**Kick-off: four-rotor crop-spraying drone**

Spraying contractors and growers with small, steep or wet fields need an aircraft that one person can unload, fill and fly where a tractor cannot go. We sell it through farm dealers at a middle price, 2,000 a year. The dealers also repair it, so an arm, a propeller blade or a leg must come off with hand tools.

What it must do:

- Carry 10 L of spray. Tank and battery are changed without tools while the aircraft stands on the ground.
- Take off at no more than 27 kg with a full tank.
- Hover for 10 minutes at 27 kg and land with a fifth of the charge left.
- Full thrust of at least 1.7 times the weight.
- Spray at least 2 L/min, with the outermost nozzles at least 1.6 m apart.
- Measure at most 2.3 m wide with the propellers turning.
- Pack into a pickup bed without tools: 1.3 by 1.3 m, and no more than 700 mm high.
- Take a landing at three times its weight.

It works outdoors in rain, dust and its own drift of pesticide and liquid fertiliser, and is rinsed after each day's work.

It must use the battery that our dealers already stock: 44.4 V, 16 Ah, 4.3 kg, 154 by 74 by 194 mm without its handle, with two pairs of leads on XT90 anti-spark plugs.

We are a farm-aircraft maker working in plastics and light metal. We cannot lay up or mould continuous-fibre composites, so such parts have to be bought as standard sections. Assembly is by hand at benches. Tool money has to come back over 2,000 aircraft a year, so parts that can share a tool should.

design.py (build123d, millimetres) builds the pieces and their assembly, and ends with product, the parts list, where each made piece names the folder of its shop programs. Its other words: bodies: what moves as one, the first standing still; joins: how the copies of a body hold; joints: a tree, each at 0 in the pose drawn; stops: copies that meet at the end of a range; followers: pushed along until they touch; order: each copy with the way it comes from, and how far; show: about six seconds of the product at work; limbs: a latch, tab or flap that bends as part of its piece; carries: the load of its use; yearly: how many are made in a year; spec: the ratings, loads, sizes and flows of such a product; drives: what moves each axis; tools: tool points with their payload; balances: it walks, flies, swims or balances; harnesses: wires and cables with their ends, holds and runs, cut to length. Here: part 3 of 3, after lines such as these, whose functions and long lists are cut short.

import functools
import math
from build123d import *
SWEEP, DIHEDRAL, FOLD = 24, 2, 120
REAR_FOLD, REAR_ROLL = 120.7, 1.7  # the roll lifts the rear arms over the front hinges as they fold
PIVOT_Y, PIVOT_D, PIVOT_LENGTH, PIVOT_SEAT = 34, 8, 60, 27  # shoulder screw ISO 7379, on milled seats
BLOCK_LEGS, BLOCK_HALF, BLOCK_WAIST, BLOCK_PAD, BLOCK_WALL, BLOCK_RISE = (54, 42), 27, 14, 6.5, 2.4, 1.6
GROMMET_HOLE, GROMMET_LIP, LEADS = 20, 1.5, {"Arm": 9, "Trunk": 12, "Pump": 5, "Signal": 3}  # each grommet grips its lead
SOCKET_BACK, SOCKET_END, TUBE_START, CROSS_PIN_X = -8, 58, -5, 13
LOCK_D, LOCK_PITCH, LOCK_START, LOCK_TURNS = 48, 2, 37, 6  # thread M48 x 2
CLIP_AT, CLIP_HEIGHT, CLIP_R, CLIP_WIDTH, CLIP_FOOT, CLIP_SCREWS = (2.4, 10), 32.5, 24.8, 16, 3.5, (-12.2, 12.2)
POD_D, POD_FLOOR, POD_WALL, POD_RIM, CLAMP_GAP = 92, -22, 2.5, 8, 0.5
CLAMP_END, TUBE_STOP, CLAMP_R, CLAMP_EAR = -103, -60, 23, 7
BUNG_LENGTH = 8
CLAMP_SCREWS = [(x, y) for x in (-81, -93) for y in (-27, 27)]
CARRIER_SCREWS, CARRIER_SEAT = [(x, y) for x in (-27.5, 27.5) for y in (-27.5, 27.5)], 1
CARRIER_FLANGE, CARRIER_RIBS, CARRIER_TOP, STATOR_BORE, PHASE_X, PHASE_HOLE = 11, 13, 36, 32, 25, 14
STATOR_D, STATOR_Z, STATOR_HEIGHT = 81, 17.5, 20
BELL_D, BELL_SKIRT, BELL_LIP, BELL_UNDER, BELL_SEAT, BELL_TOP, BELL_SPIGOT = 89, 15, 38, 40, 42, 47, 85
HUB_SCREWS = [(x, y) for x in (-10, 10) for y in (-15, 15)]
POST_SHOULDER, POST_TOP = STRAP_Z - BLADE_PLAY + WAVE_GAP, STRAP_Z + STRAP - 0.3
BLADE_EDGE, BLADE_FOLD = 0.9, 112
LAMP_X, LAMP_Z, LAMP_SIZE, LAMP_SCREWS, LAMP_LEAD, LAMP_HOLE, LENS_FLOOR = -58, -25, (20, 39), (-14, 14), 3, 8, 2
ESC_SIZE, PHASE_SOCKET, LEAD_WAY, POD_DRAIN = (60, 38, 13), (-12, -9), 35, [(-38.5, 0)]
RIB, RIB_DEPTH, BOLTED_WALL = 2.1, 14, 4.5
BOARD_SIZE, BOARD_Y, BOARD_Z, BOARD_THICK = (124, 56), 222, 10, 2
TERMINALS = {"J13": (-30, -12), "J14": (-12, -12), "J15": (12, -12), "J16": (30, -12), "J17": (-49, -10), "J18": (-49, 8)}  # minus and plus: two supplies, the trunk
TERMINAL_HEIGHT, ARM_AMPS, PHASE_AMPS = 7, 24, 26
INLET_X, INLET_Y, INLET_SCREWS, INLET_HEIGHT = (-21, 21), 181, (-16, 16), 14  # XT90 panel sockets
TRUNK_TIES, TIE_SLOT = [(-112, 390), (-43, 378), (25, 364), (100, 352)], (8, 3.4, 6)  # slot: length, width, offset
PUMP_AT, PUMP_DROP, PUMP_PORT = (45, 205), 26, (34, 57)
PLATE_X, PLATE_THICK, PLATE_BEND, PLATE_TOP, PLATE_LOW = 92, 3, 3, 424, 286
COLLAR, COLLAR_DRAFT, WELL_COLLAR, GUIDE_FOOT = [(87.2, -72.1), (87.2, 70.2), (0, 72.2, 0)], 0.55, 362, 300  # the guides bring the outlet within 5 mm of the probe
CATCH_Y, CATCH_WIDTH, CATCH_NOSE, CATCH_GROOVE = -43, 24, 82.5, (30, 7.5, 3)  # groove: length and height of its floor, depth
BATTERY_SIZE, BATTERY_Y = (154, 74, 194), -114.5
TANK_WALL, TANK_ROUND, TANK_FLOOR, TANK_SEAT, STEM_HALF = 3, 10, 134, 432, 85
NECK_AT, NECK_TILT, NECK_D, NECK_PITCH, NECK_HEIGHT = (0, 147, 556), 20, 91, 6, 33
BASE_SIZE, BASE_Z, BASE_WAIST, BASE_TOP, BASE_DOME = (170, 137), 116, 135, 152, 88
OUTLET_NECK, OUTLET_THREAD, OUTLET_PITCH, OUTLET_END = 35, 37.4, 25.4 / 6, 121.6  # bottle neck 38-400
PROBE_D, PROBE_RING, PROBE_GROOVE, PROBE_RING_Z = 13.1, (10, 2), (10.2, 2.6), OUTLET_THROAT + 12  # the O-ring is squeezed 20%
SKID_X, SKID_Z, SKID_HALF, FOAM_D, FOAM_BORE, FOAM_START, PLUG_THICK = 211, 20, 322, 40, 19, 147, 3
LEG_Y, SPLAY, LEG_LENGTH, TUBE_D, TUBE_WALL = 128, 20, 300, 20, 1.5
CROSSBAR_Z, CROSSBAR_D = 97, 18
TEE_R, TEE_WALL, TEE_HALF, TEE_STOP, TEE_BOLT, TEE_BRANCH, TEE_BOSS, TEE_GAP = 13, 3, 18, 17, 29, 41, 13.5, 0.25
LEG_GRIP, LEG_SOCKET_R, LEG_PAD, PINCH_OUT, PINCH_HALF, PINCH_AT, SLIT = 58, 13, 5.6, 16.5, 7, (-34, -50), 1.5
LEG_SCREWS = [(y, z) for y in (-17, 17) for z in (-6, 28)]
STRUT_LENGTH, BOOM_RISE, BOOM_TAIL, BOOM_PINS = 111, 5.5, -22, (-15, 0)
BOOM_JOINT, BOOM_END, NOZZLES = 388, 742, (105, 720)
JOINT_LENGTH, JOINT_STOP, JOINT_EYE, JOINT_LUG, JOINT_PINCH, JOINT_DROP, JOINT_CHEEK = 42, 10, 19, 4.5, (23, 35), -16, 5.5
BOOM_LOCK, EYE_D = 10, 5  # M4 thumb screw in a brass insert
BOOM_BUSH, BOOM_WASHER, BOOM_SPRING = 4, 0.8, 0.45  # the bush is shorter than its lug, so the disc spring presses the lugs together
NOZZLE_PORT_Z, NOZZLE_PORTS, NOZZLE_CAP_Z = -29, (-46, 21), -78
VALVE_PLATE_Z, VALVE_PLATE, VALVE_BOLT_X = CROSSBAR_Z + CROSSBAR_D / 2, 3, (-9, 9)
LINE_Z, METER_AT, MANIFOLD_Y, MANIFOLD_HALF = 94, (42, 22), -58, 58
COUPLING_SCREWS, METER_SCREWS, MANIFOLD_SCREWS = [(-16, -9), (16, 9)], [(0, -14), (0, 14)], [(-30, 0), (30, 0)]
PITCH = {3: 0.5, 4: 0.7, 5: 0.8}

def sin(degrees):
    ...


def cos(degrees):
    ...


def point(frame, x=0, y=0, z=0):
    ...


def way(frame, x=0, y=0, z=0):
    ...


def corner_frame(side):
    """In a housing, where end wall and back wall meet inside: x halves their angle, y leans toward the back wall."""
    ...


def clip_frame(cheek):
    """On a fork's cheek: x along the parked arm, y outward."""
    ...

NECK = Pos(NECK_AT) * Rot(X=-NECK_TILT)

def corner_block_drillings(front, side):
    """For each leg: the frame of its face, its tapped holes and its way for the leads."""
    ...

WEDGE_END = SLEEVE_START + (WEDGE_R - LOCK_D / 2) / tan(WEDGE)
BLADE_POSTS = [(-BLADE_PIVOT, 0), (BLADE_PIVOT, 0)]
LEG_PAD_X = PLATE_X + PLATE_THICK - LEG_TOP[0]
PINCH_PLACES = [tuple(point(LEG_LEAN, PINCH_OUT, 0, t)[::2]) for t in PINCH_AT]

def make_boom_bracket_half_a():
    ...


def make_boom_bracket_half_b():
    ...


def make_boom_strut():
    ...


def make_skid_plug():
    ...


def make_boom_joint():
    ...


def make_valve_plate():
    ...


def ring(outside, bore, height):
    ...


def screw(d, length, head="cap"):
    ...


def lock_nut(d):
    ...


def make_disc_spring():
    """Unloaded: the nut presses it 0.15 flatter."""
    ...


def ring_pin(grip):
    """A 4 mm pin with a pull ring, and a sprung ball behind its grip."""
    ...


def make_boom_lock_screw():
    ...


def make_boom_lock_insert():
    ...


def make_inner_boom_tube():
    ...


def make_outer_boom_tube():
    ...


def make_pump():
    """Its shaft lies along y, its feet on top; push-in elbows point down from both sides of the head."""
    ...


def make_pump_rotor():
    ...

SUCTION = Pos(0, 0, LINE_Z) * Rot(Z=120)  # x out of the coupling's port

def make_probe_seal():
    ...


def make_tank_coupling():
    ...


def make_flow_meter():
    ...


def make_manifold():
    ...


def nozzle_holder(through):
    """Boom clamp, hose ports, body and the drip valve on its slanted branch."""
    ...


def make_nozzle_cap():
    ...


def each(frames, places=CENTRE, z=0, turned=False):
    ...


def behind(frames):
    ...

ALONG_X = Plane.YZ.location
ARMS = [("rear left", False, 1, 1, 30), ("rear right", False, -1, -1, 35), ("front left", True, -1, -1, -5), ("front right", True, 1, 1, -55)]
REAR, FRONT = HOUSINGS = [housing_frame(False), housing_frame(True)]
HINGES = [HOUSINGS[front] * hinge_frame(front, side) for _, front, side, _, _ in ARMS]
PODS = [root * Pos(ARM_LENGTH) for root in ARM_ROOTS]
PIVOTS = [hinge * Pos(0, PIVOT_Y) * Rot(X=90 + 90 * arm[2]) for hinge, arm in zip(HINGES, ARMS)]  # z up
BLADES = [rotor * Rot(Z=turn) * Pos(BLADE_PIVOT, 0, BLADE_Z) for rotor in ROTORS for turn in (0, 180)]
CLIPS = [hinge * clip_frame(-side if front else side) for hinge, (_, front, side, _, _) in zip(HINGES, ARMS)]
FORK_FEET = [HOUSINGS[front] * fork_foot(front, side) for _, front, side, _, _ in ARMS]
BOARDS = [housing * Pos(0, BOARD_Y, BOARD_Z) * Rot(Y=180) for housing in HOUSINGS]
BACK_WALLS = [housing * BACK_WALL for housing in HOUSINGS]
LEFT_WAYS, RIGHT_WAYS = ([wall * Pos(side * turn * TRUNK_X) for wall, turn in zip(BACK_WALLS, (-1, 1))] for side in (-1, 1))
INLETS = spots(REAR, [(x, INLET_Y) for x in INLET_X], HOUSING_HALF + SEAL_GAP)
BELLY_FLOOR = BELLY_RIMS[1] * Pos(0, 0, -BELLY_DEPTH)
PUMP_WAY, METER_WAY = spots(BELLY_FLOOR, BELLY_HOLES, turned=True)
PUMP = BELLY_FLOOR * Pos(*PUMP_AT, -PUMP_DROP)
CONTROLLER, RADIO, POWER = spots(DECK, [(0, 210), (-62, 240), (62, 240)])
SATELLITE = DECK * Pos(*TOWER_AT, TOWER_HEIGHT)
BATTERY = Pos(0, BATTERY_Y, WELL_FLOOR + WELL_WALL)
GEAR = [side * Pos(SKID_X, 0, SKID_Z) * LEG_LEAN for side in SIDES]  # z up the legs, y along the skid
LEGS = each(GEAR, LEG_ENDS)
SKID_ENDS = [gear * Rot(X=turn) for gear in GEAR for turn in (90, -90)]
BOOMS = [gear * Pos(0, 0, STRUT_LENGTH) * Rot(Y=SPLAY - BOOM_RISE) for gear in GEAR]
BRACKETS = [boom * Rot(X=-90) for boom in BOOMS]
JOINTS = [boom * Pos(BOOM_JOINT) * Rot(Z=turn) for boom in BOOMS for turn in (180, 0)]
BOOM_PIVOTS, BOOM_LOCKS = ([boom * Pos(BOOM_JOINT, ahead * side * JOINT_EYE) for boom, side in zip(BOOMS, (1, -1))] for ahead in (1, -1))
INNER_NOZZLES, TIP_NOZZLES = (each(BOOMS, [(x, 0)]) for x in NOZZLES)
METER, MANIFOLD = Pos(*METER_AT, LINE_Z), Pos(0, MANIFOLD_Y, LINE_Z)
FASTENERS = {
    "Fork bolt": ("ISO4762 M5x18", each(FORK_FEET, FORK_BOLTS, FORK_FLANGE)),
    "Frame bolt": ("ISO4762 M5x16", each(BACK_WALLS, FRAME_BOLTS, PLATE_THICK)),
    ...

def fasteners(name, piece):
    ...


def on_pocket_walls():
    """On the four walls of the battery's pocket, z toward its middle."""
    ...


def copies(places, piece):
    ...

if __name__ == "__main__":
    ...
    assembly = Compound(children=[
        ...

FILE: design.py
        *copies(each(SKID_ENDS, z=SKID_HALF), make_skid_plug()),  # Skid plug
        *copies(GEAR, make_boom_strut()),  # Boom strut
        *copies(BRACKETS, make_boom_bracket_half_a()),  # Boom bracket half A
        *copies(behind(BRACKETS), make_boom_bracket_half_b()),  # Boom bracket half B
        *copies([boom * Pos(x, 0, TEE_R) * Rot(Z=25) for boom in BOOMS for x in BOOM_PINS], ring_pin(TEE_R + TUBE_D / 2 - 0.3)),  # Ring pin
        *copies([boom * ALONG_X for boom in BOOMS], make_inner_boom_tube()),  # Inner boom tube
        *copies([boom * ALONG_X for boom in BOOMS], make_outer_boom_tube()),  # Outer boom tube
        *copies(JOINTS, make_boom_joint()),  # Boom joint
        *copies(each(BOOM_LOCKS, z=JOINT_LUG), make_boom_lock_screw()),  # Boom lock screw
        *copies(BOOM_LOCKS, make_boom_lock_insert()),  # Boom lock insert
        *copies(each(BOOM_PIVOTS, z=-JOINT_LUG), ring(EYE_D - 0.1, 4.1, BOOM_BUSH)),  # Boom pivot bush
        *copies(each(BOOM_PIVOTS, z=-JOINT_LUG, turned=True), ring(9, 4.3, BOOM_WASHER)),  # Boom pivot washer
        *copies(each(BOOM_PIVOTS, z=-JOINT_LUG - BOOM_WASHER, turned=True), make_disc_spring()),  # Boom disc spring
        *copies(INNER_NOZZLES, nozzle_holder(True)),  # Inner nozzle holder
        *copies(TIP_NOZZLES, nozzle_holder(False)),  # Tip nozzle holder
        *copies(each(INNER_NOZZLES + TIP_NOZZLES, z=NOZZLE_CAP_Z), make_nozzle_cap()),  # Nozzle cap
        Pos(0, 0, VALVE_PLATE_Z) * make_valve_plate(),  # Valve plate-1
        Location() * make_tank_coupling(),  # Tank coupling-1
        Pos(0, 0, PROBE_RING_Z) * make_probe_seal(),  # Probe seal-1
        METER * make_flow_meter(),  # Flow meter-1
        MANIFOLD * make_manifold(),  # Manifold-1
        PUMP * make_pump(),  # Pump-1
        PUMP * make_pump_rotor(),  # Pump rotor-1
        *fasteners("Fork bolt", screw(5, 18)),  # Fork bolt
        *fasteners("Frame bolt", screw(5, 16)),  # Frame bolt
        *fasteners("Hinge nut", lock_nut(6)),  # Hinge nut
        *fasteners("Well bolt", screw(4, 12, "button")),  # Well bolt
        *fasteners("Well nut", lock_nut(4)),  # Well nut
        *fasteners("Clip screw", screw(4, 8, "button")),  # Clip screw
        *fasteners("Belly screw", screw(4.2, 16, "pan")),  # Belly screw
        *fasteners("Canopy screw", screw(4.2, 16, "pan")),  # Canopy screw
        *fasteners("Pump screw", screw(4.2, 16, "pan")),  # Pump screw
        *fasteners("Board screw", screw(2.9, 9.5, "pan")),  # Board screw
        *fasteners("Inlet screw", screw(2.9, 13, "pan")),  # Inlet screw
        *fasteners("Leg socket screw", screw(4, 8, "button")),  # Leg socket screw
        *fasteners("Leg pinch screw", screw(4, 14)),  # Leg pinch screw
        *fasteners("Tee bolt", screw(4, 35, "button")),  # Tee bolt
        *fasteners("Tee nut", lock_nut(4)),  # Tee nut
        *fasteners("Valve plate bolt", screw(4, 30, "button")),  # Valve plate bolt
        *fasteners("Valve plate nut", lock_nut(4)),  # Valve plate nut
        *fasteners("Valve screw", screw(4, 10, "button")),  # Valve screw
        *fasteners("Boom pinch bolt", screw(3, 16)),  # Boom pinch bolt
        *fasteners("Boom pinch nut", lock_nut(3)),  # Boom pinch nut
        *fasteners("Boom pivot bolt", screw(4, 20, "button")),  # Boom pivot bolt
        *fasteners("Boom pivot nut", lock_nut(4)),  # Boom pivot nut
        *fasteners("Clamp screw", screw(4, 14)),  # Clamp screw
        *fasteners("Carrier screw", screw(3, 12)),  # Carrier screw
        *fasteners("Lens screw", screw(3, 8)),  # Lens screw
        *fasteners("Hub screw", screw(3, 20)),  # Hub screw
        *fasteners("Blade screw", screw(5, 16)),  # Blade screw
    ])


# ---------------------------------------------------------------- pieces

BLACK, ORANGE, GREEN = "#1c1c20 plastic", "#e2541e plastic", "#2fae72 plastic"
NYLON, CASTING, TUBING, SHEET = "PA6-GF30", "aluminium A380", "aluminium 6061-T6", "aluminium 5052-H32"
POWDER, ANODISED = "black paint", "#202024 anodised"
MOTOR = "brushless outrunner motor 8120, 100 KV, 44.4 V 2500 W, sensorless, frameless stator and rotor"
PUMP_UNIT = "brushless motor 48 V 60 W with diaphragm pump head, 5 L/min, 0.35 MPa, IP67, with controller and elbows"
THREAD_LOCKED = ["Fork bolt", "Frame bolt", "Clip screw", "Leg socket screw", "Leg pinch screw", "Clamp screw", "Carrier screw", "Hub screw", "Blade screw"]
BRIGHT = ["Clamp screw", "Hub screw", "Blade screw"]


def thread(male, d, pitch, start, end):
    return {"male": male, "d": d, "pitch": pitch, "from": list(start), "to": list(end)}


def tapped(places, d, z0, z1, frame=Location()):
    return [thread(False, d, PITCH[d], point(frame, x, y, z0), point(frame, x, y, z1)) for x, y in places]


def made(material, finish, *names):
    return {name: {"folder": name.lower().replace(" ", "_"), "material": material, "finish": finish} for name in names}


def fastener(name, standard):
    grade = " stainless thread lock" if name in THREAD_LOCKED else " stainless"
    return {"bought": standard + grade, "material": "stainless steel", "finish": "stainless steel" if name in BRIGHT else "blackened steel"}


def unit(name, grams, finish=BLACK, material="PA6", **more):
    return {"bought": name, "grams": grams, "finish": finish, "material": material, **more}


pieces = {
    **made(NYLON, BLACK, "Rear housing", "Front housing", "Rear belly cover", "Front belly cover", "Well", "Lock sleeve", "Parking clip", "Boom joint"),
    **made(NYLON, BLACK, "Skid tee half", "Crossbar tee half A", "Crossbar tee half B", "Boom bracket half A", "Boom bracket half B"),
    **made(NYLON, BLACK, "Propeller blade CCW", "Propeller blade CW"),
    **made("ASA", ORANGE, "Rear canopy", "Front canopy"),
    **made("PC", "#4fe08c plastic", "Lamp lens"),
    **made("HDPE", "white plastic", "Tank"),
    **made("PP", BLACK, "Filler cap", "Tank base"),
    **made("foam", "#55555c foam", "Battery pad", "Controller pad", "Skid sleeve"),
    **made("foam", "#1c1c20 foam", "Canopy gasket", "Rear canopy gasket", "Front belly gasket", "Rear belly gasket", "Inlet gasket"),
    **made("rubber EPDM", "black rubber", "Cap gasket", "Skid plug", "Tube bung"),
    **made(CASTING, POWDER, "Hinge fork", "Arm socket", "Pod base", "Pod clamp", "Stator carrier", "Leg socket"),
    **made(CASTING, "aluminium", *(f"{arm[0].capitalize()} corner block" for arm in ARMS)),
    **made(TUBING, ANODISED, "Leg", "Skid", "Crossbar", "Boom strut", "Bell", "Propeller hub"),
    **made(SHEET, ANODISED, "Right side plate", "Left side plate", "Valve plate", "Propeller strap"),
    **made("stainless steel 303", "stainless steel", "Motor shaft"),
    **made("FR4", "green plastic", "Distribution board", "Lamp board"),
    **{name: fastener(name, standard) for name, (standard, _) in FASTENERS.items()},
    "Hinge pin": unit("shoulder screw ISO7379 8 x 60, M6, stainless", 30, "blackened steel", "stainless steel", threads=[thread(True, 6, 1, (0, 0, -PIVOT_LENGTH), (0, 0, -PIVOT_LENGTH - 11))]),
    "Hinge bush": unit("flanged plain bush 8 x 10 x 10, flange 15, plastic", 0.55, "dark grey plastic", "filled pa6 with solid lubricant"),
    "Cross pin": {"bought": "ISO2338 4x45"},
    "Hinge washer": fastener("Hinge washer", "ISO7089 M6"),
    "Bearing outer ring": {"bought": "BEARING 6901"},
    "Bearing inner ring": {"bought": "BEARING 6901"},
    "Bearing spacer": unit("spacer sleeve 12.1 x 15 x 16, aluminium", 2.7, "aluminium", "aluminium"),
    "Circlip": unit("shaft circlip DIN 471 12 x 1, groove 11.5 x 1.1", 0.5, "stainless steel", "stainless spring steel", flexible=True),
    "Blade bush": unit("wrapped composite bush 14 x 16 x 12, stainless backed", 4.2, "stainless steel", "stainless steel"),
    "Friction washer": unit("nylon friction washer 15 x 30 x 1", 0.6),
    "Strap washer": unit("large washer ISO7093 M5, 15 x 1, stainless", 1.2, "blackened steel", "stainless steel"),
    "Wave washer": unit("wave spring washer 15 x 22 x 0.25, for 15 mm shaft, 35 N", 0.39, "stainless steel", "stainless spring steel", flexible=True),
    "Shaft shim": unit("shim ring 12 x 15, picked from 0.1 to 0.5 for 0.1 of end play", 0.1, "stainless steel", "stainless steel"),
    "Lead bush": unit("nylon snap bush for a 14 mm hole", 0.3, "white plastic"),
    "Lamp bush": unit("nylon snap bush for an 8 mm hole", 0.2, "white plastic"),
    "Motor stator": unit(MOTOR, 400, "copper", "electrical steel"),
    "Motor rotor": unit(MOTOR, 175, POWDER, "steel"),
    "Speed controller": unit("potted FOC speed controller, 12S 80 A, 5 V lamp output", 90),
    **{name: unit(f"carbon fibre tube 40 x 36 x 460, cut and drilled for the {arm}", 170, "#26262a plastic", "carbon fibre")
       for name, arm in (("Arm tube", "front arms"), ("Rear left arm tube", "rear left arm"), ("Rear right arm tube", "rear right arm"))},
    "Inner boom tube": unit("carbon fibre tube 20 x 18 x 400, cut and drilled", 37, "#26262a plastic", "carbon fibre"),
    "Outer boom tube": unit("carbon fibre tube 20 x 18 x 344", 32, "#26262a plastic", "carbon fibre"),
    "Battery": unit("lithium polymer battery 12S 44.4 V 16 Ah, with protection and thermistor", 4300, "#2a2326 plastic"),
    "Battery strap": unit("webbing strap 20 x 850 with cam buckle", 28, "#1c1c20 fabric", "polyester webbing", flexible=True),
    "Battery inlet": unit("XT90 panel socket, 90 A", 14, "yellow plastic"),
    "Flight controller": unit("flight controller module 5 V, with gyros, accelerometers and barometer", 90, ANODISED, "aluminium"),
    "Satellite receiver": unit("GNSS receiver module with compass, 5 V", 45, material="ABS"),
    "Radio receiver": unit("2.4 GHz radio receiver module, 5 V", 20, "dark grey plastic", "ABS"),
    "Power module": unit("power module 60 V to 5 V 3 A, with voltage sensing", 40, ANODISED, "aluminium"),
    **{f"{name} grommet": unit(f"slit rubber grommet for a 20 mm hole, 4.5 mm panel, {bore} mm cable", 3, "black rubber", "rubber EPDM") for name, bore in LEADS.items()},
    "Compression limiter": unit("knurled compression limiter for M5, 10 x 4.5, aluminium", 0.7, "aluminium", "aluminium"),
    "Socket bush": unit("nylon snap bush for a 32 mm hole", 1.2),
    "Pump": unit(PUMP_UNIT, 318, "#9a9aa2 paint", "aluminium"),
    "Pump rotor": unit(PUMP_UNIT, 70, "stainless steel", "stainless steel"),
    "Tank outlet": unit("tank outlet cap for a 38-400 neck, with strainer and self-closing valve", 18, material="PP"),
    "Outlet seal": unit("flat sealing ring 27 x 35 x 3", 1.3, "black rubber", "rubber EPDM"),
    "Tank coupling": unit("tank coupling with probe and 12 mm push-in port", 22, material="acetal (POM)", threads=tapped(COUPLING_SCREWS, 4, VALVE_PLATE_Z, VALVE_PLATE_Z - 7)),
    "Probe seal": {"bought": "ORING 10x2", "material": "rubber FKM"},
    "Vent valve": unit("duckbill vent valve for a 6 mm hole", 0.3, "black rubber", "rubber FKM"),
    "Flow meter": unit("turbine flow meter 0.3 to 6 L/min, 5 V Hall sensor", 40, threads=tapped(METER_SCREWS, 4, VALVE_PLATE_Z - LINE_Z, VALVE_PLATE_Z - LINE_Z - 8.2)),
    "Manifold": unit("push-in manifold, 8 mm in, 2 x 6 mm out", 45, material="acetal (POM)", threads=tapped(MANIFOLD_SCREWS, 4, VALVE_PLATE_Z - LINE_Z, VALVE_PLATE_Z - LINE_Z - 8.2)),
    "Inner nozzle holder": unit("nozzle holder with drip valve and 20 mm boom clip, two 6 mm ports", 48, material="acetal (POM)"),
    "Tip nozzle holder": unit("nozzle holder with drip valve and 20 mm boom clip, one 6 mm port", 48, material="acetal (POM)"),
    "Nozzle cap": unit("nozzle cap with flat fan tip 110-015", 9, GREEN, "acetal (POM)", threads=[thread(False, 16, 1.5, (0, 0, 0), (0, 0, -10))]),
    "Ring pin": unit("detent pin 4 x 26 with ring, stainless", 6, "blackened steel", "stainless steel"),

    "Boom lock screw": unit("knurled thumb screw M4 x 10, stainless, with locking patch", 5, "stainless steel", "stainless steel", threads=[thread(True, 4, PITCH[4], (0, 0, 0), (0, 0, -BOOM_LOCK))]),
    "Boom lock insert": {"bought": "INSERT M4x4"},
    "Boom pivot bush": unit("spacer sleeve 4.1 x 4.9 x 4, stainless", 0.2, "stainless steel", "stainless steel"),
    "Boom pivot washer": fastener("Boom pivot washer", "ISO7089 M4"),
    "Boom disc spring": unit("disc spring DIN 2093 A, 8 x 4.2 x 0.4, 210 N", 0.11, "stainless steel", "stainless spring steel", flexible=True),
}
for name, threads in {
    "Hinge fork": [t for cheek in (1, -1) for t in tapped([(x, 0) for x in CLIP_SCREWS], 4, 0, -4.4, clip_frame(cheek))],
    **{f"{name.capitalize()} corner block": [t for frame, bolts, _ in corner_block_drillings(front, side) for t in tapped(bolts, 5, 0, -BLOCK_PAD - 2, frame)] for name, front, side, _, _ in ARMS},
    "Arm socket": [thread(True, LOCK_D, LOCK_PITCH, (LOCK_START, 0, 0), (SOCKET_END, 0, 0))],
    "Lock sleeve": [thread(False, LOCK_D, LOCK_PITCH, (0, 0, WEDGE_END), (0, 0, 60))],
    "Pod base": tapped(CLAMP_SCREWS, 4, -CLAMP_GAP, -7.5) + tapped([(LAMP_X, y) for y in LAMP_SCREWS], 3, LAMP_Z, LAMP_Z + 5.5),
    "Stator carrier": tapped(CARRIER_SCREWS, 3, POD_RIM, CARRIER_RIBS),
    "Bell": tapped(HUB_SCREWS, 3, BELL_TOP, BELL_UNDER),
    "Propeller hub": tapped(BLADE_POSTS, 5, POST_TOP, BELL_TOP),
    "Leg socket": tapped(LEG_SCREWS, 4, LEG_PAD_X, LEG_PAD_X + LEG_PAD, ALONG_X) + tapped(PINCH_PLACES, 4, -SLIT / 2, -PINCH_HALF, Plane.XZ.location),
    **{f"{kind} nozzle holder": [thread(True, 16, 1.5, (0, 0, NOZZLE_CAP_Z), (0, 0, NOZZLE_CAP_Z - 10))] for kind in ("Inner", "Tip")},
}.items():
    pieces[name]["threads"] = threads


# ---------------------------------------------------------------- bodies, joins and joints

def named(piece, *numbers):
    return [f"{piece}-{n}" for n in numbers]


def nth(k, count):
    """The numbers of the k-th set of that many copies."""
    return range(count * (k - 1) + 1, count * k + 1)


def blade_name(n):
    hand = ARMS[(n - 1) // 2][3]
    return f"Propeller blade {'CCW' if hand > 0 else 'CW'}-{sum(ARMS[i // 2][3] == hand for i in range(n))}"


UP, DOWN = [0, 0, 1], [0, 0, -1]
ARM_TUBES = ["Rear left arm tube-1", "Rear right arm tube-1", *named("Arm tube", 1, 2)]
UNLOCKED, BLADE_STOW, BOOM_FOLD, BOOM_UNLOCKED, TANK_LIFT, CAP_TURNS = 360 * LOCK_TURNS, 86, 170, 360 * 15, 400, 5
# For transport the rear blades lie back along their arms, and the front ones point on beyond theirs
ROTORS_STOWED = {f"{name} rotor": hand * ((-90 if front else 90 - 5 * side) - angle) for name, front, side, hand, angle in ARMS}
BLADES_STOWED = {f"{arm[0]} blade {which}": turn * BLADE_STOW for arm in ARMS for which, turn in (("A", 1), ("B", -1))}
FOLDED = {f"{name} fold": FOLD if front else REAR_FOLD for name, front, *_ in ARMS}
CATCHES_ASIDE = {f"{side} tank catch": 2.6 for side in ("right", "left")}  # a pull on the tank's handle cams them out of its grooves

bodies = {"frame": ["Rear housing-1"], "tank": ["Tank-1", "Tank base-1"], "outlet": ["Tank outlet-1", "Outlet seal-1"],
          "cap": ["Filler cap-1", "Cap gasket-1", "Vent valve-1"], "pump rotor": ["Pump rotor-1"]}
joins = [["Battery-1", "Well-1", "rests"], ["Battery strap-1", "Battery-1", "tie"], ["Battery strap-1", "Well-1", "tie"],
         ["Controller pad-1", "Front housing-1", "glue"], ["Flight controller-1", "Controller pad-1", "glue"],
         *([f"{end} {kind} gasket-1", f"{end} housing-1", "glue"] for end, kind in (("Rear", "canopy"), ("Rear", "belly"), ("Front", "belly"))),
         *([name, "Rear housing-1", "glue"] for name in named("Inlet gasket", 1, 2)),
         *([name, "Front belly cover-1", "snap"] for name in ("Pump grommet-1", "Signal grommet-3")),
         *([f"{piece}-{n}", f"{end} housing-1", how] for k, end in enumerate(("Rear", "Front"), 1)
           for piece, count, how in (("Arm grommet", 2, "snap"), ("Trunk grommet", 1, "snap"), ("Signal grommet", 1, "snap"), ("Compression limiter", 8, "press")) for n in nth(k, count)),
         ["Cap gasket-1", "Filler cap-1", "press"], ["Vent valve-1", "Filler cap-1", "snap"], ["Canopy gasket-1", "Front housing-1", "glue"],
         *([pad, "Well-1", "glue"] for pad in named("Battery pad", *nth(1, 4))),
         *([name, "Front housing-1", "glue"] for name in ("Satellite receiver-1", "Radio receiver-1", "Power module-1")),
         *([f"Leg socket-{n}", f"Leg-{n}", "clamp"] for n in nth(1, 4)),
         *([f"Skid {kind}-{n}", f"Skid-{(n + 1) // 2}", "press"] for kind in ("sleeve", "plug") for n in nth(1, 4))]
joints = [{"name": "tank lift", "type": "slide", "on": "frame", "moves": "tank", "at": [0, 0, TANK_SEAT], "axis": UP, "range": [0, TANK_LIFT], "comes_out": True,
           "after": CATCHES_ASIDE, "holds_by": "hand"},
          {"name": "filler cap", "type": "screw", "on": "tank", "moves": "cap", "at": point(NECK), "axis": way(NECK, z=1), "pitch": NECK_PITCH, "range": [0, 360 * CAP_TURNS], "comes_out": True},
          {"name": "outlet cap", "type": "screw", "on": "tank", "moves": "outlet", "at": [0, 0, OUTLET_END], "axis": DOWN, "pitch": OUTLET_PITCH, "range": [0, 3600], "comes_out": True,
           "after": {**CATCHES_ASIDE, "tank lift": TANK_LIFT}},
          {"name": "pump shaft", "type": "hinge", "on": "frame", "moves": "pump rotor", "at": point(PUMP), "axis": [0, 1, 0]}]
stops = [{"joint": "tank lift", "at": 0, "between": ["Tank-1", "Well-1"]}]
drives = [{"joint": "pump shaft", "by": ["Pump-1", "Pump rotor-1"], "rated": 0.15, "peak": 0.3, "speed": 18000}]
limbs, followers = [], []
for name, side in zip(CATCHES_ASIDE, (1, -1)):
    low, high = sorted(side * x for x in (CATCH_NOSE - 1, PLATE_X - 1))
    limbs.append({"name": name, "of": "Well-1", "box": [[low, CATCH_Y - 17, GUIDE_FOOT - 8], [high, CATCH_Y + 17, WELL_COLLAR - 0.5]],
                  "at": [side * (COLLAR[0][0] + 1), CATCH_Y, WELL_COLLAR - 0.5], "axis": [0, -side, 0], "range": [0, CATCHES_ASIDE[name]]})

for k, ((name, front, side, hand, _), hinge, pod) in enumerate(zip(ARMS, HINGES, PODS), 1):
    arm, sleeve, rotor, across = f"{name} arm", f"{name} sleeve", f"{name} rotor", (k + 1) % 4 + 1
    bodies[arm] = [f"{piece}-{k}" for piece in ("Arm socket", "Socket bush", "Cross pin", "Tube bung", "Pod base", "Pod clamp", "Speed controller", "Stator carrier", "Lead bush", "Motor stator", "Lamp bush", "Lamp board", "Lamp lens")]
    bodies[arm] += named("Clamp screw", *nth(k, 4)) + named("Carrier screw", *nth(k, 4)) + named("Lens screw", *nth(k, 2)) + named("Bearing outer ring", *nth(k, 2))
    bodies[arm] += [ARM_TUBES[k - 1], *named("Hinge bush", *nth(k, 2))]
    bodies[sleeve] = [f"Lock sleeve-{k}"]
    bodies[rotor] = [f"{piece}-{k}" for piece in ("Bell", "Motor rotor", "Motor shaft", "Bearing spacer", "Shaft shim", "Circlip", "Propeller hub", "Propeller strap")]
    bodies[rotor] += named("Bearing inner ring", *nth(k, 2)) + named("Hub screw", *nth(k, 4)) + named("Blade screw", *nth(k, 2)) + named("Strap washer", *nth(k, 2))
    bodies[rotor] += named("Friction washer", *nth(k, 4)) + named("Wave washer", *nth(k, 2))
    joins += [[f"{a}-{k}", f"{b}-{k}", how] for a, b, how in (
        ("Cross pin", "Arm socket", "press"), ("Socket bush", "Arm socket", "snap"),
        ("Speed controller", "Pod base", "glue"), ("Lead bush", "Stator carrier", "snap"), ("Lamp bush", "Pod base", "snap"),
        ("Motor stator", "Stator carrier", "glue"), ("Motor rotor", "Bell", "glue"), ("Motor shaft", "Bell", "press"), ("Circlip", "Motor shaft", "snap"))]
    joins += [[f"{piece}-{k}", ARM_TUBES[k - 1], how] for piece, how in (("Arm socket", "glue"), ("Tube bung", "press"), ("Pod clamp", "clamp"), ("Pod base", "clamp"))]
    joins += [[f"{piece}-{n}", f"{seat}-{k}", "press"] for piece, seat in (("Bearing outer ring", "Stator carrier"), ("Hinge bush", "Arm socket")) for n in nth(k, 2)]
    first = {f"{ARMS[across - 1][0]} lock": UNLOCKED, f"{ARMS[across - 1][0]} fold": REAR_FOLD} if front else {}
    joints += [{"name": f"{name} fold", "type": "hinge", "on": "frame", "moves": arm, "at": point(hinge, 0, PIVOT_Y), "axis": way(hinge, z=1), "range": [0, FOLDED[f"{name} fold"]],
                "after": {**ROTORS_STOWED, **BLADES_STOWED, **first, f"{name} lock": UNLOCKED}, "holds_by": [f"Lock sleeve-{k}", f"Hinge fork-{k}"]},
               {"name": f"{name} lock", "type": "screw", "on": arm, "moves": sleeve, "at": point(hinge, LOCK_START), "axis": way(hinge, 1), "pitch": LOCK_PITCH,
                "range": [0, UNLOCKED]},  # this frees the tongue; five more turns leave the sleeve loose on its tube
               {"name": rotor, "type": "hinge", "on": arm, "moves": rotor, "at": point(pod, z=STATOR_Z), "axis": way(pod, z=hand)}]
    for which, n in zip("AB", nth(k, 2)):
        bodies[f"{name} blade {which}"] = [blade_name(n), f"Blade bush-{n}"]
        joins.append([f"Blade bush-{n}", blade_name(n), "press"])
        stops += [{"joint": f"{name} blade {which}", "at": angle, "between": [blade_name(n), f"Propeller hub-{k}"]} for angle in (-BLADE_FOLD, BLADE_FOLD)]
        joints.append({"name": f"{name} blade {which}", "type": "hinge", "on": rotor, "moves": f"{name} blade {which}", "at": point(BLADES[n - 1]), "axis": way(pod, z=1),
                       "range": [-BLADE_FOLD, BLADE_FOLD], "holds_by": [f"Friction washer-{2 * n}", blade_name(n)]})
    stops += [{"joint": f"{name} fold", "at": 0, "between": [f"Arm socket-{k}", f"Hinge fork-{k}"]},
              {"joint": f"{name} fold", "at": FOLDED[f"{name} fold"], "between": [ARM_TUBES[k - 1], f"Parking clip-{across}"]}]
    limbs.append({"name": f"{name} arm's clip", "of": f"Parking clip-{across}", "box": [[-9, -27, CLIP_HEIGHT], [9, 22, 62]], "at": point(CLIPS[across - 1], 0, -22.5, CLIP_HEIGHT),
                  "axis": way(CLIPS[across - 1], 1), "range": [0, 8]})  # the whole C bends, from its stem on
    followers.append({"joint": f"{name} arm's clip", "between": [f"Parking clip-{across}", ARM_TUBES[k - 1]], "toward": -1})
    drives.append({"joint": rotor, "by": [f"Motor stator-{k}", f"Motor rotor-{k}"], "rated": 2.5, "peak": 5, "speed": 25200})  # 100 KV on 44.4 V, less the windings' drop

for k, (name, side) in enumerate((("right", 1), ("left", -1)), 1):
    tip, pin, boom = f"{name} boom tip", f"{name} boom lock", BOOMS[k - 1]
    bodies[tip] = [f"Boom joint-{2 * k}", f"Outer boom tube-{k}", f"Tip nozzle holder-{k}", f"Nozzle cap-{k + 2}", *named("Boom pinch bolt", *nth(2 * k, 2)), *named("Boom pinch nut", *nth(2 * k, 2))]
    bodies[pin] = [f"Boom lock screw-{k}"]
    bodies[tip if side > 0 else "frame"].append(f"Boom lock insert-{k}")
    joins.append([f"Boom lock insert-{k}", f"Boom joint-{k + 1}", "press"])  # knurled and melted in
    joins += [[f"Boom joint-{2 * k - 1}", f"Inner boom tube-{k}", "clamp"], [f"Boom joint-{2 * k}", f"Outer boom tube-{k}", "clamp"],
              [f"Inner nozzle holder-{k}", f"Inner boom tube-{k}", "clamp"], [f"Tip nozzle holder-{k}", f"Outer boom tube-{k}", "clamp"],
              *([ring_name, f"Inner boom tube-{k}", "snap"] for ring_name in named("Ring pin", *nth(k, 2)))]  # the pin's sprung ball catches under the tube
    joints += [{"name": pin, "type": "screw", "on": tip if side > 0 else "frame", "moves": pin, "at": point(BOOM_LOCKS[k - 1]), "axis": way(boom, z=1), "pitch": PITCH[4],
                "range": [0, BOOM_UNLOCKED], "comes_out": True},
               {"name": f"{name} boom fold", "type": "hinge", "on": "frame", "moves": tip, "at": point(BOOM_PIVOTS[k - 1]), "axis": way(boom, z=side), "range": [0, BOOM_FOLD],
                "after": {pin: BOOM_UNLOCKED}, "holds_by": named("Boom joint", *nth(k, 2))}]  # the pivot's disc spring keeps their friction
    stops.append({"joint": f"{name} boom fold", "at": 0, "between": named("Boom joint", *nth(k, 2))})


# ---------------------------------------------------------------- order of assembly

def put(names, coming=None, travel=40, **more):
    return {"put": [names] if isinstance(names, str) else list(names), **({"from": coming, "travel": travel} if coming else {}), **more}


def group(name, *steps):
    return {"group": name, "steps": list(steps)}


def fasten(*kinds, only=None, travel=22):
    """One step for the fasteners of each kind that go in the same way."""
    steps = []
    for kind in kinds:
        ways = {}
        for n, place in enumerate(FASTENERS[kind][1], 1):
            if only is None or n in only:
                ways.setdefault(tuple(way(place, z=1)), []).append(f"{kind}-{n}")
        steps += [put(names, list(coming), 12 if kind.endswith("nut") else travel) for coming, names in ways.items()]
    return steps


AHEAD, ASTERN = [0, 1, 0], [0, -1, 0]
order = []
for k, (name, wall) in enumerate(zip(("Rear", "Front"), BACK_WALLS), 1):
    steps = [put(f"{name} housing-1"), put(named("Compression limiter", *nth(k, 8)), way(wall, z=1), 15)]
    for n in nth(k, 2):  # a fork's spigots hold it in the wall while its block is brought up and bolted
        corner = HOUSINGS[k - 1] * corner_frame(ARMS[n - 1][2])
        steps += [put(f"Hinge fork-{n}", way(HINGES[n - 1], 1)), put(f"{ARMS[n - 1][0].capitalize()} corner block-1", path=[way(corner, 1), [0, 0, -70]]), *fasten("Fork bolt", only=nth(n, 4))]
    order.append(group(f"{name.lower()} end", *steps))
order += [put("@rear end"), put(["Right side plate-1", "Left side plate-1"], AHEAD), *fasten("Frame bolt", only=nth(1, 8)), put("@front end", AHEAD), *fasten("Frame bolt", only=nth(2, 8)),
         put(named("Leg socket", 1, 2), [1, 0, 0], 60), put(named("Leg socket", 3, 4), [-1, 0, 0], 60), *fasten("Leg socket screw"),
         put("Well-1", UP, 170), *fasten("Well bolt", "Well nut"),
         *(put(f"Battery pad-{n}", path=[[10 * v for v in way(wall, z=1)], [0, 0, 70]]) for n, wall in enumerate(on_pocket_walls(), 1)),
         put(named("Inlet gasket", 1, 2), UP), *(step for k in (1, 2) for step in (group(f"inlet {k}", put(f"Battery inlet-{k}")), put(f"@inlet {k}", UP))),
         *fasten("Inlet screw"), put(named("Distribution board", 1, 2), DOWN, 70), *fasten("Board screw"),
         put(["Canopy gasket-1", "Rear canopy gasket-1", "Controller pad-1", "Satellite receiver-1", "Radio receiver-1", "Power module-1"], UP), put("Flight controller-1", UP),
         *(put([f"Trunk grommet-{k}", f"Signal grommet-{k}"], way(wall, z=1), 15) for k, wall in enumerate(BACK_WALLS, 1))]

for k, (hinge, pod) in enumerate(zip(HINGES, PODS), 1):
    up, down, out = way(pod, z=1), way(pod, z=-1), way(hinge, 1)
    low, high = nth(k, 2)
    order += [group(f"bell {k}", put(f"Bell-{k}"), put(f"Motor shaft-{k}", up, 60), put(f"Motor rotor-{k}", down)),
              group(f"motor {k}", put(f"Stator carrier-{k}"), put([f"Bearing outer ring-{low}", f"Bearing inner ring-{low}"], down),
                    put(f"Bearing spacer-{k}", up), put([f"Bearing outer ring-{high}", f"Bearing inner ring-{high}"], up),
                    put(f"Lead bush-{k}", up), put(f"Motor stator-{k}", up), put(f"@bell {k}", up, 50), put(f"Shaft shim-{k}", down, 15), put(f"Circlip-{k}", down, 15)),
              group(f"pod {k}", put(f"Pod base-{k}"), put(f"Speed controller-{k}", up), put(f"Lamp bush-{k}", down), put(f"Lamp board-{k}", down),
                    put(f"Lamp lens-{k}", down), *fasten("Lens screw", only=nth(k, 2)),
                    put(f"@motor {k}", up), *fasten("Carrier screw", only=nth(k, 4), travel=40)),
              group(f"arm {k}", put(f"Arm socket-{k}"), put(f"Hinge bush-{low}", way(hinge, z=1)), put(f"Hinge bush-{high}", way(hinge, z=-1)),
                    put(ARM_TUBES[k - 1], out, 80), put(f"Cross pin-{k}", way(hinge, z=1), 50), put(f"Socket bush-{k}", way(hinge, -1), 15)),
              put(f"@arm {k}", out, 60), put(f"Hinge pin-{k}", way(PIVOTS[k - 1], z=1), 80), put(f"Hinge washer-{k}", way(PIVOTS[k - 1], z=-1), 15), *fasten("Hinge nut", only=[k]),
              put(f"Lock sleeve-{k}", out, 450), put(f"Tube bung-{k}", out, 15), put(f"@pod {k}", down, 80), put(f"Pod clamp-{k}", up), *fasten("Clamp screw", only=nth(k, 4)),
              put(f"Arm grommet-{k}", path=[[-36 * v for v in out], [0, 0, -70]])]

order += [group("belly", put("Front belly cover-1"), put(["Pump-1", "Pump rotor-1"], DOWN), *fasten("Pump screw")),
          put(["Front belly gasket-1", "Rear belly gasket-1"], DOWN), put("@belly", DOWN), put("Rear belly cover-1", DOWN), *fasten("Belly screw", travel=45),
          put("Pump grommet-1", DOWN, 12), put("Signal grommet-3", DOWN, 12),
          put(["Front canopy-1", "Rear canopy-1"], UP), *fasten("Canopy screw", travel=65),
          *(put(f"Parking clip-{k}", way(clip, z=1)) for k, clip in enumerate(CLIPS, 1)), *fasten("Clip screw")]
order += [put(named("Leg", *nth(k, 2)), way(gear, z=-1), 70) for k, gear in enumerate(GEAR, 1)] + fasten("Leg pinch screw")
order += [put(named("Crossbar tee half B", 1, 2) + named("Crossbar tee half A", 3, 4), AHEAD), put(named("Crossbar", 1, 2), ASTERN),
          put(named("Crossbar tee half A", 1, 2) + named("Crossbar tee half B", 3, 4), ASTERN)]
for k, (gear, boom) in enumerate(zip(GEAR, BOOMS), 1):
    out, tees, ends = way(gear, 1), [*nth(k, 2), 4 + k], nth(k, 2)
    order += [put(named("Skid tee half", *(n + 6 for n in ends)), way(gear, -1)), put(f"Skid-{k}", out), put(f"Skid tee half-{10 + k}", way(gear, -1)),
              put(f"Boom strut-{k}", out), put(named("Skid tee half", *tees), out),
              put(f"Boom bracket half A-{k}", way(boom, 0, 1)), put(f"Boom bracket half B-{k}", way(boom, 0, -1)), put(f"Inner boom tube-{k}", way(boom, 1), 80),
              *(put(f"Skid {kind}-{n}", way(SKID_ENDS[n - 1], z=1), travel) for kind, travel in (("sleeve", 190), ("plug", 25)) for n in ends)]
order += fasten("Tee bolt", "Tee nut", travel=38)
for k, boom in enumerate(BOOMS, 1):
    out, up = way(boom, 1), way(boom, z=1)
    order += [*(put(name, up, 36) for name in named("Ring pin", *nth(k, 2))), put(f"Inner nozzle holder-{k}", out, 330), put(f"Boom joint-{2 * k - 1}", out, 50), put(f"Boom joint-{2 * k}", out),
              put([f"Boom lock insert-{k}", f"Boom pivot bush-{k}"], way(boom, z=-1), 20), *fasten("Boom pivot bolt", only=[k]),
              *(put(f"Boom {piece}-{k}", way(boom, z=-1), 20) for piece in ("pivot washer", "disc spring")), *fasten("Boom pivot nut", only=[k]), put(f"Boom lock screw-{k}", up), put(f"Outer boom tube-{k}", out, 50),
              *fasten("Boom pinch bolt", "Boom pinch nut", only=nth(k, 4)), put(f"Tip nozzle holder-{k}", out, 80), put(named("Nozzle cap", k, k + 2), way(boom, z=-1), 15)]
order += [group("valves", put("Flow meter-1"), put("Manifold-1", ASTERN), put("Tank coupling-1", UP), put("Valve plate-1", UP, 50),  # meter and manifold are pushed onto their hose first
                *fasten("Valve screw"), put("Probe seal-1", UP, 15)),
          put("@valves", path=[[0, 0, 45], [0, -320, 0]]), *fasten("Valve plate bolt", "Valve plate nut", travel=36)]
for k, pod in enumerate(PODS, 1):
    up, washers = way(pod, z=1), nth(k, 4)
    order += [*(group(f"blade {n}", put(blade_name(n)), put(f"Blade bush-{n}", up)) for n in nth(k, 2)),
              put(f"Propeller hub-{k}", up), *fasten("Hub screw", only=nth(k, 4)), put(named("Friction washer", *washers[::2]), up), *(put(f"@blade {n}", up) for n in nth(k, 2)),
              put(named("Friction washer", *washers[1::2]), up), put(named("Wave washer", *nth(k, 2)), up), put(f"Propeller strap-{k}", up),
              put(named("Strap washer", *nth(k, 2)), up), *fasten("Blade screw", only=nth(k, 2))]
order += [group("cap", put("Filler cap-1"), put("Cap gasket-1", way(NECK, z=-1), 50), put("Vent valve-1", way(NECK, z=1), 15)),
          group("outlet", put("Tank outlet-1"), put("Outlet seal-1", UP, 50)),
          group("tank", put("Tank-1"), put("Tank base-1", DOWN, 50), put("@outlet", DOWN, 50, lead=OUTLET_PITCH, at=[0, 0, OUTLET_END]),
                put("@cap", way(NECK, z=1), lead=NECK_PITCH, at=point(NECK))),
          put("@tank", UP, TANK_LIFT), put("Battery-1", UP, 200), put("Battery strap-1", in_place="threaded")]


# ---------------------------------------------------------------- wiring and hoses
# Rails
#   VBAT  44.4 V: battery > two XT90 anti-spark plugs > rear board > AWG8 trunk > front board
#         80 A in loaded hover, 96 A at the rotors' rated torque, 225 A for up to 10 s at their peak; each plug and the trunk carry half
#   AUX   44.4 V behind 4 A fuses on the front board: pump 1.4 A, power module 0.3 A
#   +5V   power module, 3 A: flight controller, and through it the receivers and the flow meter
# Each motor: three phase leads (26 A, 52 A peak) plug into its pod's 80 A speed controller, which takes VBAT (24 A, 56 A peak) and its pulse through the arm's harness, and feeds the lamp.
# An arm's harness is gripped in the housing's wall and in the pod; the slack for the fold lies in the tube.
# The pump has its own controller. There are no brakes, encoders or stop button: the radio disarms the motors, and the battery plugs isolate them.

def on_board(board, ref, **more):
    return {"board": board, "ref": ref, **more}


def end(copy, by, frame, at, out, row=None, **more):
    return {"on": copy, "by": by, "at": point(frame, *at), "out": way(frame, *out), **({"row": way(frame, *row)} if row else {}), **more}


def hold(frame, at, along, **how):
    return {**how, "at": point(frame, *at), "along": way(frame, *along)}


def via(frame, *places):
    return [point(frame, *place) for place in places]


def supply(a, b, size, amps, plus="VBAT"):
    return [["GND", f"{a}.1", f"{b}.1", f"{size} silicone black", amps], [plus, f"{a}.2", f"{b}.2", f"{size} silicone red", amps]]


def lugs(front, refs, outs, **more):
    """Ring terminals, minus and plus, screwed from below to two terminals of a board."""
    return {pole: end(BOARD[front], "ring M5", BOARDS[front], (*TERMINALS[ref], BOARD_THICK + TERMINAL_HEIGHT), out, (0, 0, 1), board=BOARD[front], ref=ref, **more)
            for pole, ref, out in zip((f"minus{front:d}", f"plus{front:d}"), refs, outs)}


def harness(name, after, a, b, run, holds=None, cover=None, **content):
    """One run from end a to end b."""
    return {"name": name, "after": after, "ends": {"a": a, "b": b}, "holds": holds or {}, "runs": [{"via": ["a", *run, "b"], **({"cover": cover} if cover else {})}], **content}


def cable(kind, d, *cores):
    return [{"kind": kind, "d": d, "from": "a", "to": "b", **({"cores": [[net, str(a), str(b), colour, 0.1] for net, a, b, colour in cores]} if cores else {})}]


def hose(d):
    return cable(f"clear PU hose {d} mm", d)


WORLD, BOARD = Location(), named("Distribution board", 1, 2)
ESC_TOP, CONTROLLER_TOP = POD_FLOOR + POD_WALL + ESC_SIZE[2], 20
harnesses = []
for k, ((name, front, side, _, _), hinge, pod) in enumerate(zip(ARMS, HINGES, PODS), 1):
    housing, esc, outlet, pulse = HOUSINGS[front], f"Speed controller-{k}", side < 0, "PWM_B" if side < 0 else "PWM_A"
    harnesses += [
        harness(f"Lamp {k}", f"Lamp board-{k}", end(esc, "lead", pod, (-30, 12, ESC_TOP - 2), (-1, 0, 0), (0, 1, 0), pitch=1.6), on_board(f"Lamp board-{k}", "J1", out=way(pod, z=1)),
                [40], cover="sleeve", wires=supply("a", "b", "AWG26", 0.04, "+5V")),
        harness(f"Phases {k}", f"Lens screw-{2 * k}", end(esc, "MR60", pod, (*PHASE_SOCKET, ESC_TOP + 5.5), (0, 1, 0), (1, 0, 0), fitted_in_place=True),
                end(f"Motor stator-{k}", "lead", pod, (PHASE_X, 0, STATOR_Z), (0, 0, -1), (0, 1, 0), pitch=4),
                [85, *via(pod, (-4, 24, 0), (20, 22, 0))], wires=[[phase, f"a.{n}", f"b.{n}", f"AWG14 silicone {colour}", PHASE_AMPS] for n, (phase, colour) in enumerate(zip("UVW", ("blue", "yellow", "orange")), 1)]),
        {"name": f"Arm {k}", "after": f"Pod clamp-{k}",
         "ends": {"power": on_board(BOARD[front], f"J{4 + outlet}"), "signal": on_board(BOARD[front], f"J{8 + outlet}"),
                  "esc": end(esc, "lead", pod, (-30, -2, ESC_TOP - 3), (-1, 0, 0.3), (0, 1, 0), pitch=4.7)},
         "holds": {"fork": hold(housing, (side * 66, 214, -42), (side * 1, -0.7, 0.2)),
                   "wall": hold(FORK_FEET[k - 1], (0, 0, -BOLTED_WALL / 2), (0, 0, 1), by=f"Arm grommet-{k}", after=f"Arm grommet-{k}"),
                   "pod": hold(pod, (TUBE_STOP - BUNG_LENGTH / 2, 0, 0), (1, 0, 0), by=f"Tube bung-{k}")},
         "runs": [["power", 52, "fork"], ["signal", 75, "fork"], {"via": ["fork", 105, *via(housing, (side * 100, 200, -18), (side * 124, 189, -3)), "wall"], "cover": "braid"},
                  {"via": ["wall", 528, *via(hinge, (-10, 4, 0), (CROSS_PIN_X, 9, 0), *((60 + 40 * n, 12 * cos(90 * n), 12 * sin(90 * n)) for n in range(10))), "pod", 37, "esc"], "cover": "braid"}],
         "wires": [*supply("power", "esc", "AWG12", ARM_AMPS), ["GND", "signal.1", "esc.3", "AWG24 silicone black"], [pulse, "signal.2", "esc.4", "AWG24 silicone white"]]}]

for k, (inlet, x, refs) in enumerate(zip(INLETS, INLET_X, (("J15", "J16"), ("J13", "J14"))), 1):
    cups = {f"cup{n}": end(f"Battery inlet-{k}", "solder", inlet, (u, 0, -6), (0, 0, -1)) for n, u in ((1, 5.5), (2, -5.5))}
    harnesses += [
        {"name": f"Inlet {k}", "after": f"Battery inlet-{k}", "ends": {**cups, **lugs(False, refs, [(0, -0.15, 1)] * 2, after="Board screw-1")}, "holds": {},  # soldered on the bench; angled lugs
         "runs": [[f"cup{n}", 88, point(inlet, u, 10, -66), lug] for n, u, lug in ((1, 9, "minus0"), (2, -5, "plus0"))],
         "wires": [["GND", "cup1.1", "minus0.1", "AWG10 silicone black", 2 * ARM_AMPS], ["VBAT", "cup2.1", "plus0.1", "AWG10 silicone red", 2 * ARM_AMPS]]},
        harness(f"Battery lead {k}", "Battery strap-1", end("Battery-1", "lead", BATTERY, (-35 - x / 2, 14, BATTERY_SIZE[2]), (0, -0.05, 1), (1, 0, 0), pitch=8),
                end(f"Battery inlet-{k}", "XT90", inlet, (0, 0, INLET_HEIGHT), (0, 0, 1), (-1, 0, 0), keyed="either plug may go into either socket"),
                [165, [-22 - x / 2, -135, 532]], wires=supply("a", "b", "AWG10", 2 * ARM_AMPS))]


def along_plate(side, d, kind):
    """From the rear housing to the front one, outside a side plate: the grommets and ties of a bundle of that size, and its run."""
    plate = "Right side plate-1" if side > 0 else "Left side plate-1"
    ties = {f"t{n}": hold(WORLD, (side * (PLATE_X + PLATE_THICK + d / 2), y, z), (0, 1, -0.18), tie=plate) for n, (y, z) in enumerate(TRUNK_TIES, 1)}
    ties |= {name: hold(place, (0, 0, -BOLTED_WALL / 2), (0, 0, turn), by=f"{kind} grommet-{n}", after=f"{kind} grommet-{n}")
             for n, (name, place, turn) in enumerate(zip(("rear", "front"), RIGHT_WAYS if side > 0 else LEFT_WAYS, (1, -1)), 1)}
    return ties, ["rear", 62, "t1", 71, "t2", 70, "t3", 77, "t4", 74, "front"]


def controller_socket(pins, x, y):
    return end("Flight controller-1", f"JST GH {pins}", CONTROLLER, (x, y, CONTROLLER_TOP), (0, 0, 1), (0, 1, 0))


ties, outside = along_plate(-1, LEADS["Trunk"], "Trunk")
harnesses.append({"name": "Power trunk", "after": "Flight controller-1",  # in front the pair crosses, so that its field cancels at the compass
                  "ends": {**lugs(False, ("J17", "J18"), [(-1, -0.1, 0), (-1, -0.4, 0)]), **lugs(True, ("J15", "J16"), [(0.6, 0, 1), (1, -1, 0)])},
                  "holds": {**ties, "y0": hold(REAR, (114, 186, 3), (0.4, -1, -0.2)), "y1": hold(FRONT, (-76, 192, -2), (1, 0.15, -0.15))},
                  "runs": [["minus0", 64, "y0"], ["plus0", 74, "y0"], {"via": ["y0", 20, *outside, 59, "y1"], "cover": "sleeve"}, ["y1", 79, "minus1"], ["y1", 52, "plus1"]],
                  "wires": [[net, f"{pole}0.1", f"{pole}1.1", f"AWG8 silicone {colour}", 2 * ARM_AMPS + 2] for net, pole, colour in (("GND", "minus", "black"), ("VBAT", "plus", "red"))]})
ties, outside = along_plate(1, LEADS["Signal"] + 0.2, "Signal")
harnesses += [
    harness("Rear signals", "Flight controller-1", on_board(BOARD[0], "J12"), controller_socket(3, 26, -13),
            [160, *via(REAR, (-45, 222, -28), (-100, 205, -2)), *outside, 160, *via(FRONT, (108, 192, 0), (82, 196, 18), (78, 196, 40), (50, 197, 72))],
            ties, cables=cable("3x0.14 screened cable", 3, ("MOTOR_A", 2, 1, "white"), ("GND", 3, 2, "black"), ("MOTOR_B", 4, 3, "yellow"))),
    harness("Front signals", "Flight controller-1", on_board(BOARD[1], "J12"), controller_socket(6, -26, -13), [210, *via(FRONT, (-35, 215, -18), (-72, 200, 8), (-78, 196, 40), (-50, 197, 72))],
            cover="braid", wires=[[net, f"a.{n}", f"b.{n}", f"AWG26 {colour}", 0.02] for n, (net, colour) in
                   enumerate((("PUMP", "blue"), ("MOTOR_A", "white"), ("GND", "black"), ("MOTOR_B", "yellow"), ("FLOW", "green"), ("+5V", "red")), 1)]),
    harness("Power module in", "Flight controller-1", on_board(BOARD[1], "J6"), end("Power module-1", "lead", POWER, (8, -22, 9), (0, -1, 0), (1, 0, 0), pitch=2.5),
            [165, *via(FRONT, (30, 225, -30), (72, 200, 0), (76, 198, 32))], wires=supply("a", "b", "AWG20", 0.3, "AUX1")),
    harness("Power module out", "Flight controller-1", end("Power module-1", "lead", POWER, (0, -8, 14), (0, 0, 1), (0, 1, 0), pitch=1.3), controller_socket(4, 26, 12), [55],
            wires=[[net, f"a.{n}", f"b.{n}", f"AWG26 {colour}", amps] for n, (net, colour, amps) in enumerate((("+5V", "red", 0.8), ("VOLTS", "white", 0), ("GND", "black", 0.8)), 1)]),
    harness("Radio", "Flight controller-1", end("Radio receiver-1", "lead", RADIO, (0, -8, 12), (0, 0, 1), (0, 1, 0), pitch=1.3), controller_socket(5, -26, 12), [55],
            wires=[[net, f"a.{n}", f"b.{n}", f"AWG26 {colour}", 0.2] for n, (net, colour) in enumerate((("+5V", "red"), ("SBUS", "white"), ("GND", "black")), 1)]),
    harness("Satellite", "Flight controller-1", end("Satellite receiver-1", "lead", SATELLITE, (0, -24, 5), (0, -1, 0), (1, 0, 0), pitch=1.3), controller_socket(7, 0, 0), [40],
            wires=[[net, f"a.{n}", f"b.{n}", f"AWG26 {colour}", 0.1] for n, (net, colour) in enumerate((("+5V", "red"), ("TX", "white"), ("RX", "yellow"), ("GND", "black")), 1)]),
    {"name": "Pump", "after": "Pod clamp-4",
     "ends": {"power": on_board(BOARD[1], "J7", keyed="both fused outlets are alike"), "signal": on_board(BOARD[1], "J10", keyed="a red housing and a label"),
              "pump": end("Pump-1", "lead", PUMP, (-23, 4, -6), (-1, 0, 0), (0, 1, 0), pitch=2)},
     "holds": {"fork": hold(BELLY_FLOOR, (-5, 232, 24), (-1, 0, -0.1)), "wall": hold(PUMP_WAY, (0, 0, -BOLTED_WALL / 2), (0, 0, 1), by="Pump grommet-1", after="Pump grommet-1")},
     "runs": [["power", 45, "fork"], ["signal", 60, "fork"], {"via": ["fork", 42, "wall", 85, *via(BELLY_FLOOR, (-22, 222, -32)), "pump"], "cover": "sleeve"}],
     "wires": [*supply("power", "pump", "AWG20", 1.4, "AUX2"), ["GND", "signal.1", "pump.3", "AWG24 silicone black"], ["PWM_PUMP", "signal.2", "pump.4", "AWG24 silicone white"]]},
    harness("Flow meter", "Valve plate nut-1", end("Flow meter-1", "lead", METER, (15, 0, 0), (1, 0.3, 0), (0, 1, 0), pitch=1.3), on_board(BOARD[1], "J11", after="Pod clamp-4"),
            [125, "t1", 105, [150, 116, 130], "t2", 330, [100, 200, 215], [20, 245, 205], point(METER_WAY, z=15), "wall", 90],
            {"t1": hold(WORLD, (115, LEG_Y - 10.6, CROSSBAR_Z), (1, 0, 0), tie="Crossbar-2"), "t2": hold(LEGS[1], (-11.6, 0, 170), (0, 0, 1), tie="Leg-2"),
             "wall": hold(METER_WAY, (0, 0, -BOLTED_WALL / 2), (0, 0, -1), by="Signal grommet-3")},
            cables=cable("3x0.14 cable", 3, ("+5V", 1, 1, "red"), ("GND", 2, 2, "black"), ("FLOW", 3, 3, "yellow"))),
    harness("Suction hose", "Valve plate nut-1", end("Tank coupling-1", "fitting", SUCTION, (32, 0, 0), (1, 0, 0)), end("Pump-1", "fitting", PUMP, (-PUMP_PORT[0], PUMP_PORT[1], -24), DOWN),
            [310, [-36, 75, 98], [-32, 128, 120], [0, 235, 165]], cables=hose(12)),
    harness("Pressure hose", "Valve plate nut-1", end("Pump-1", "fitting", PUMP, (*PUMP_PORT, -24), DOWN), end("Flow meter-1", "fitting", METER, (0, 30, 0), AHEAD),
            [275, [70, 230, 172], [45, 128, 120]], cables=hose(8)),
    harness("Meter hose", "Manifold-1", end("Flow meter-1", "fitting", METER, (0, -30, 0), ASTERN), end("Manifold-1", "fitting", MANIFOLD, (METER_AT[0], 16, 0), AHEAD), [34], cables=hose(8))]

for k, (boom, side) in enumerate(zip(BOOMS, (1, -1)), 1):
    inner, tip, rise = f"Inner nozzle holder-{k}", f"Tip nozzle holder-{k}", 0.3 if side > 0 else -0.05  # the right hose loops over its joint, the left one under
    ties = {"t1": hold(boom, (BOOM_JOINT - 110, side * 13.1, 0), (1, 0, rise), tie=f"Inner boom tube-{k}"), "t2": hold(boom, (BOOM_JOINT + 110, side * 13.1, 0), (1, 0, -rise), tie=f"Outer boom tube-{k}")}
    harnesses += [
        harness(f"Feed hose {k}", "Valve plate nut-1", end("Manifold-1", "fitting", MANIFOLD, (side * MANIFOLD_HALF, 0, 0), (side, 0, 0)),
                end(inner, "fitting", INNER_NOZZLES[k - 1], (NOZZLE_PORTS[0], 0, NOZZLE_PORT_Z), (-1, 0, 0)), [220, [side * 140, -55, 60], [side * 190, -25, 88]], cables=hose(6)),
        harness(f"Boom hose {k}", "Valve plate nut-1", end(inner, "fitting", INNER_NOZZLES[k - 1], (NOZZLE_PORTS[1], 0, NOZZLE_PORT_Z), (1, 0, 0)),
                end(tip, "fitting", TIP_NOZZLES[k - 1], (NOZZLE_PORTS[0], 0, NOZZLE_PORT_Z), (-1, 0, 0)),
                [158, "t1", 238, point(boom, BOOM_JOINT, side * 10, side * 34), "t2", 181], ties, cables=hose(6))]


RUN = {name: angle + 1440 for name, angle in ROTORS_STOWED.items()}
product = {
    "name": "Agricultural spraying quadcopter drone, 10 L",
    "yearly": 2000,
    "pieces": pieces,
    "bodies": bodies,
    "joins": joins,
    "joints": joints,
    "stops": stops,
    "limbs": limbs,
    "followers": followers,
    "drives": drives,
    "tools": [{"on": "Tank-1", "at": [0, 0, TANK_FLOOR + TANK_WALL], "payload_kg": 10}],
    "balances": True,
    "order": order,
    "harnesses": harnesses,
    "show": [{"light": True, "seconds": 0.3},
             {"move": {**RUN, "pump shaft": 1440}, "seconds": 3, "steady": True},
             {"move": CATCHES_ASIDE, "seconds": 0.1}, {"move": {"tank lift": 220}, "seconds": 0.6},
             {"move": {"tank lift": 0}, "seconds": 0.6}, {"move": dict.fromkeys(CATCHES_ASIDE, 0), "seconds": 0.1},
             {"move": {**BLADES_STOWED, **{f"{arm[0]} lock": UNLOCKED for arm in ARMS}, "right boom lock": BOOM_UNLOCKED, "left boom lock": BOOM_UNLOCKED}, "seconds": 0.8},
             {"move": {"rear left fold": REAR_FOLD, "rear right fold": REAR_FOLD}, "seconds": 1.2},
             {"move": {"front left fold": FOLD, "front right fold": FOLD, "right boom fold": BOOM_FOLD, "left boom fold": BOOM_FOLD}, "seconds": 1.2}],
    "carries": [{"on": ["Tank-1"], "newtons": 100}],
    "spec": {"grams": 17900,
             "volts": 44.4, "watts": 3400, "run_hours": 0.17, "use": "aircraft, outdoor, wet", "rpm": 3100,
             "flows": [{"of": "water", "bar": 0.05, "in": [0, 0, BASE_TOP + 25], "out": point(SUCTION, 30), "bore": 6}],  # from there on, hoses and bought units at up to 3.5 bar
             "loads": [{"on": f"Pod base-{k}", "newtons": 150, "way": UP} for k in nth(1, 4)]},
}
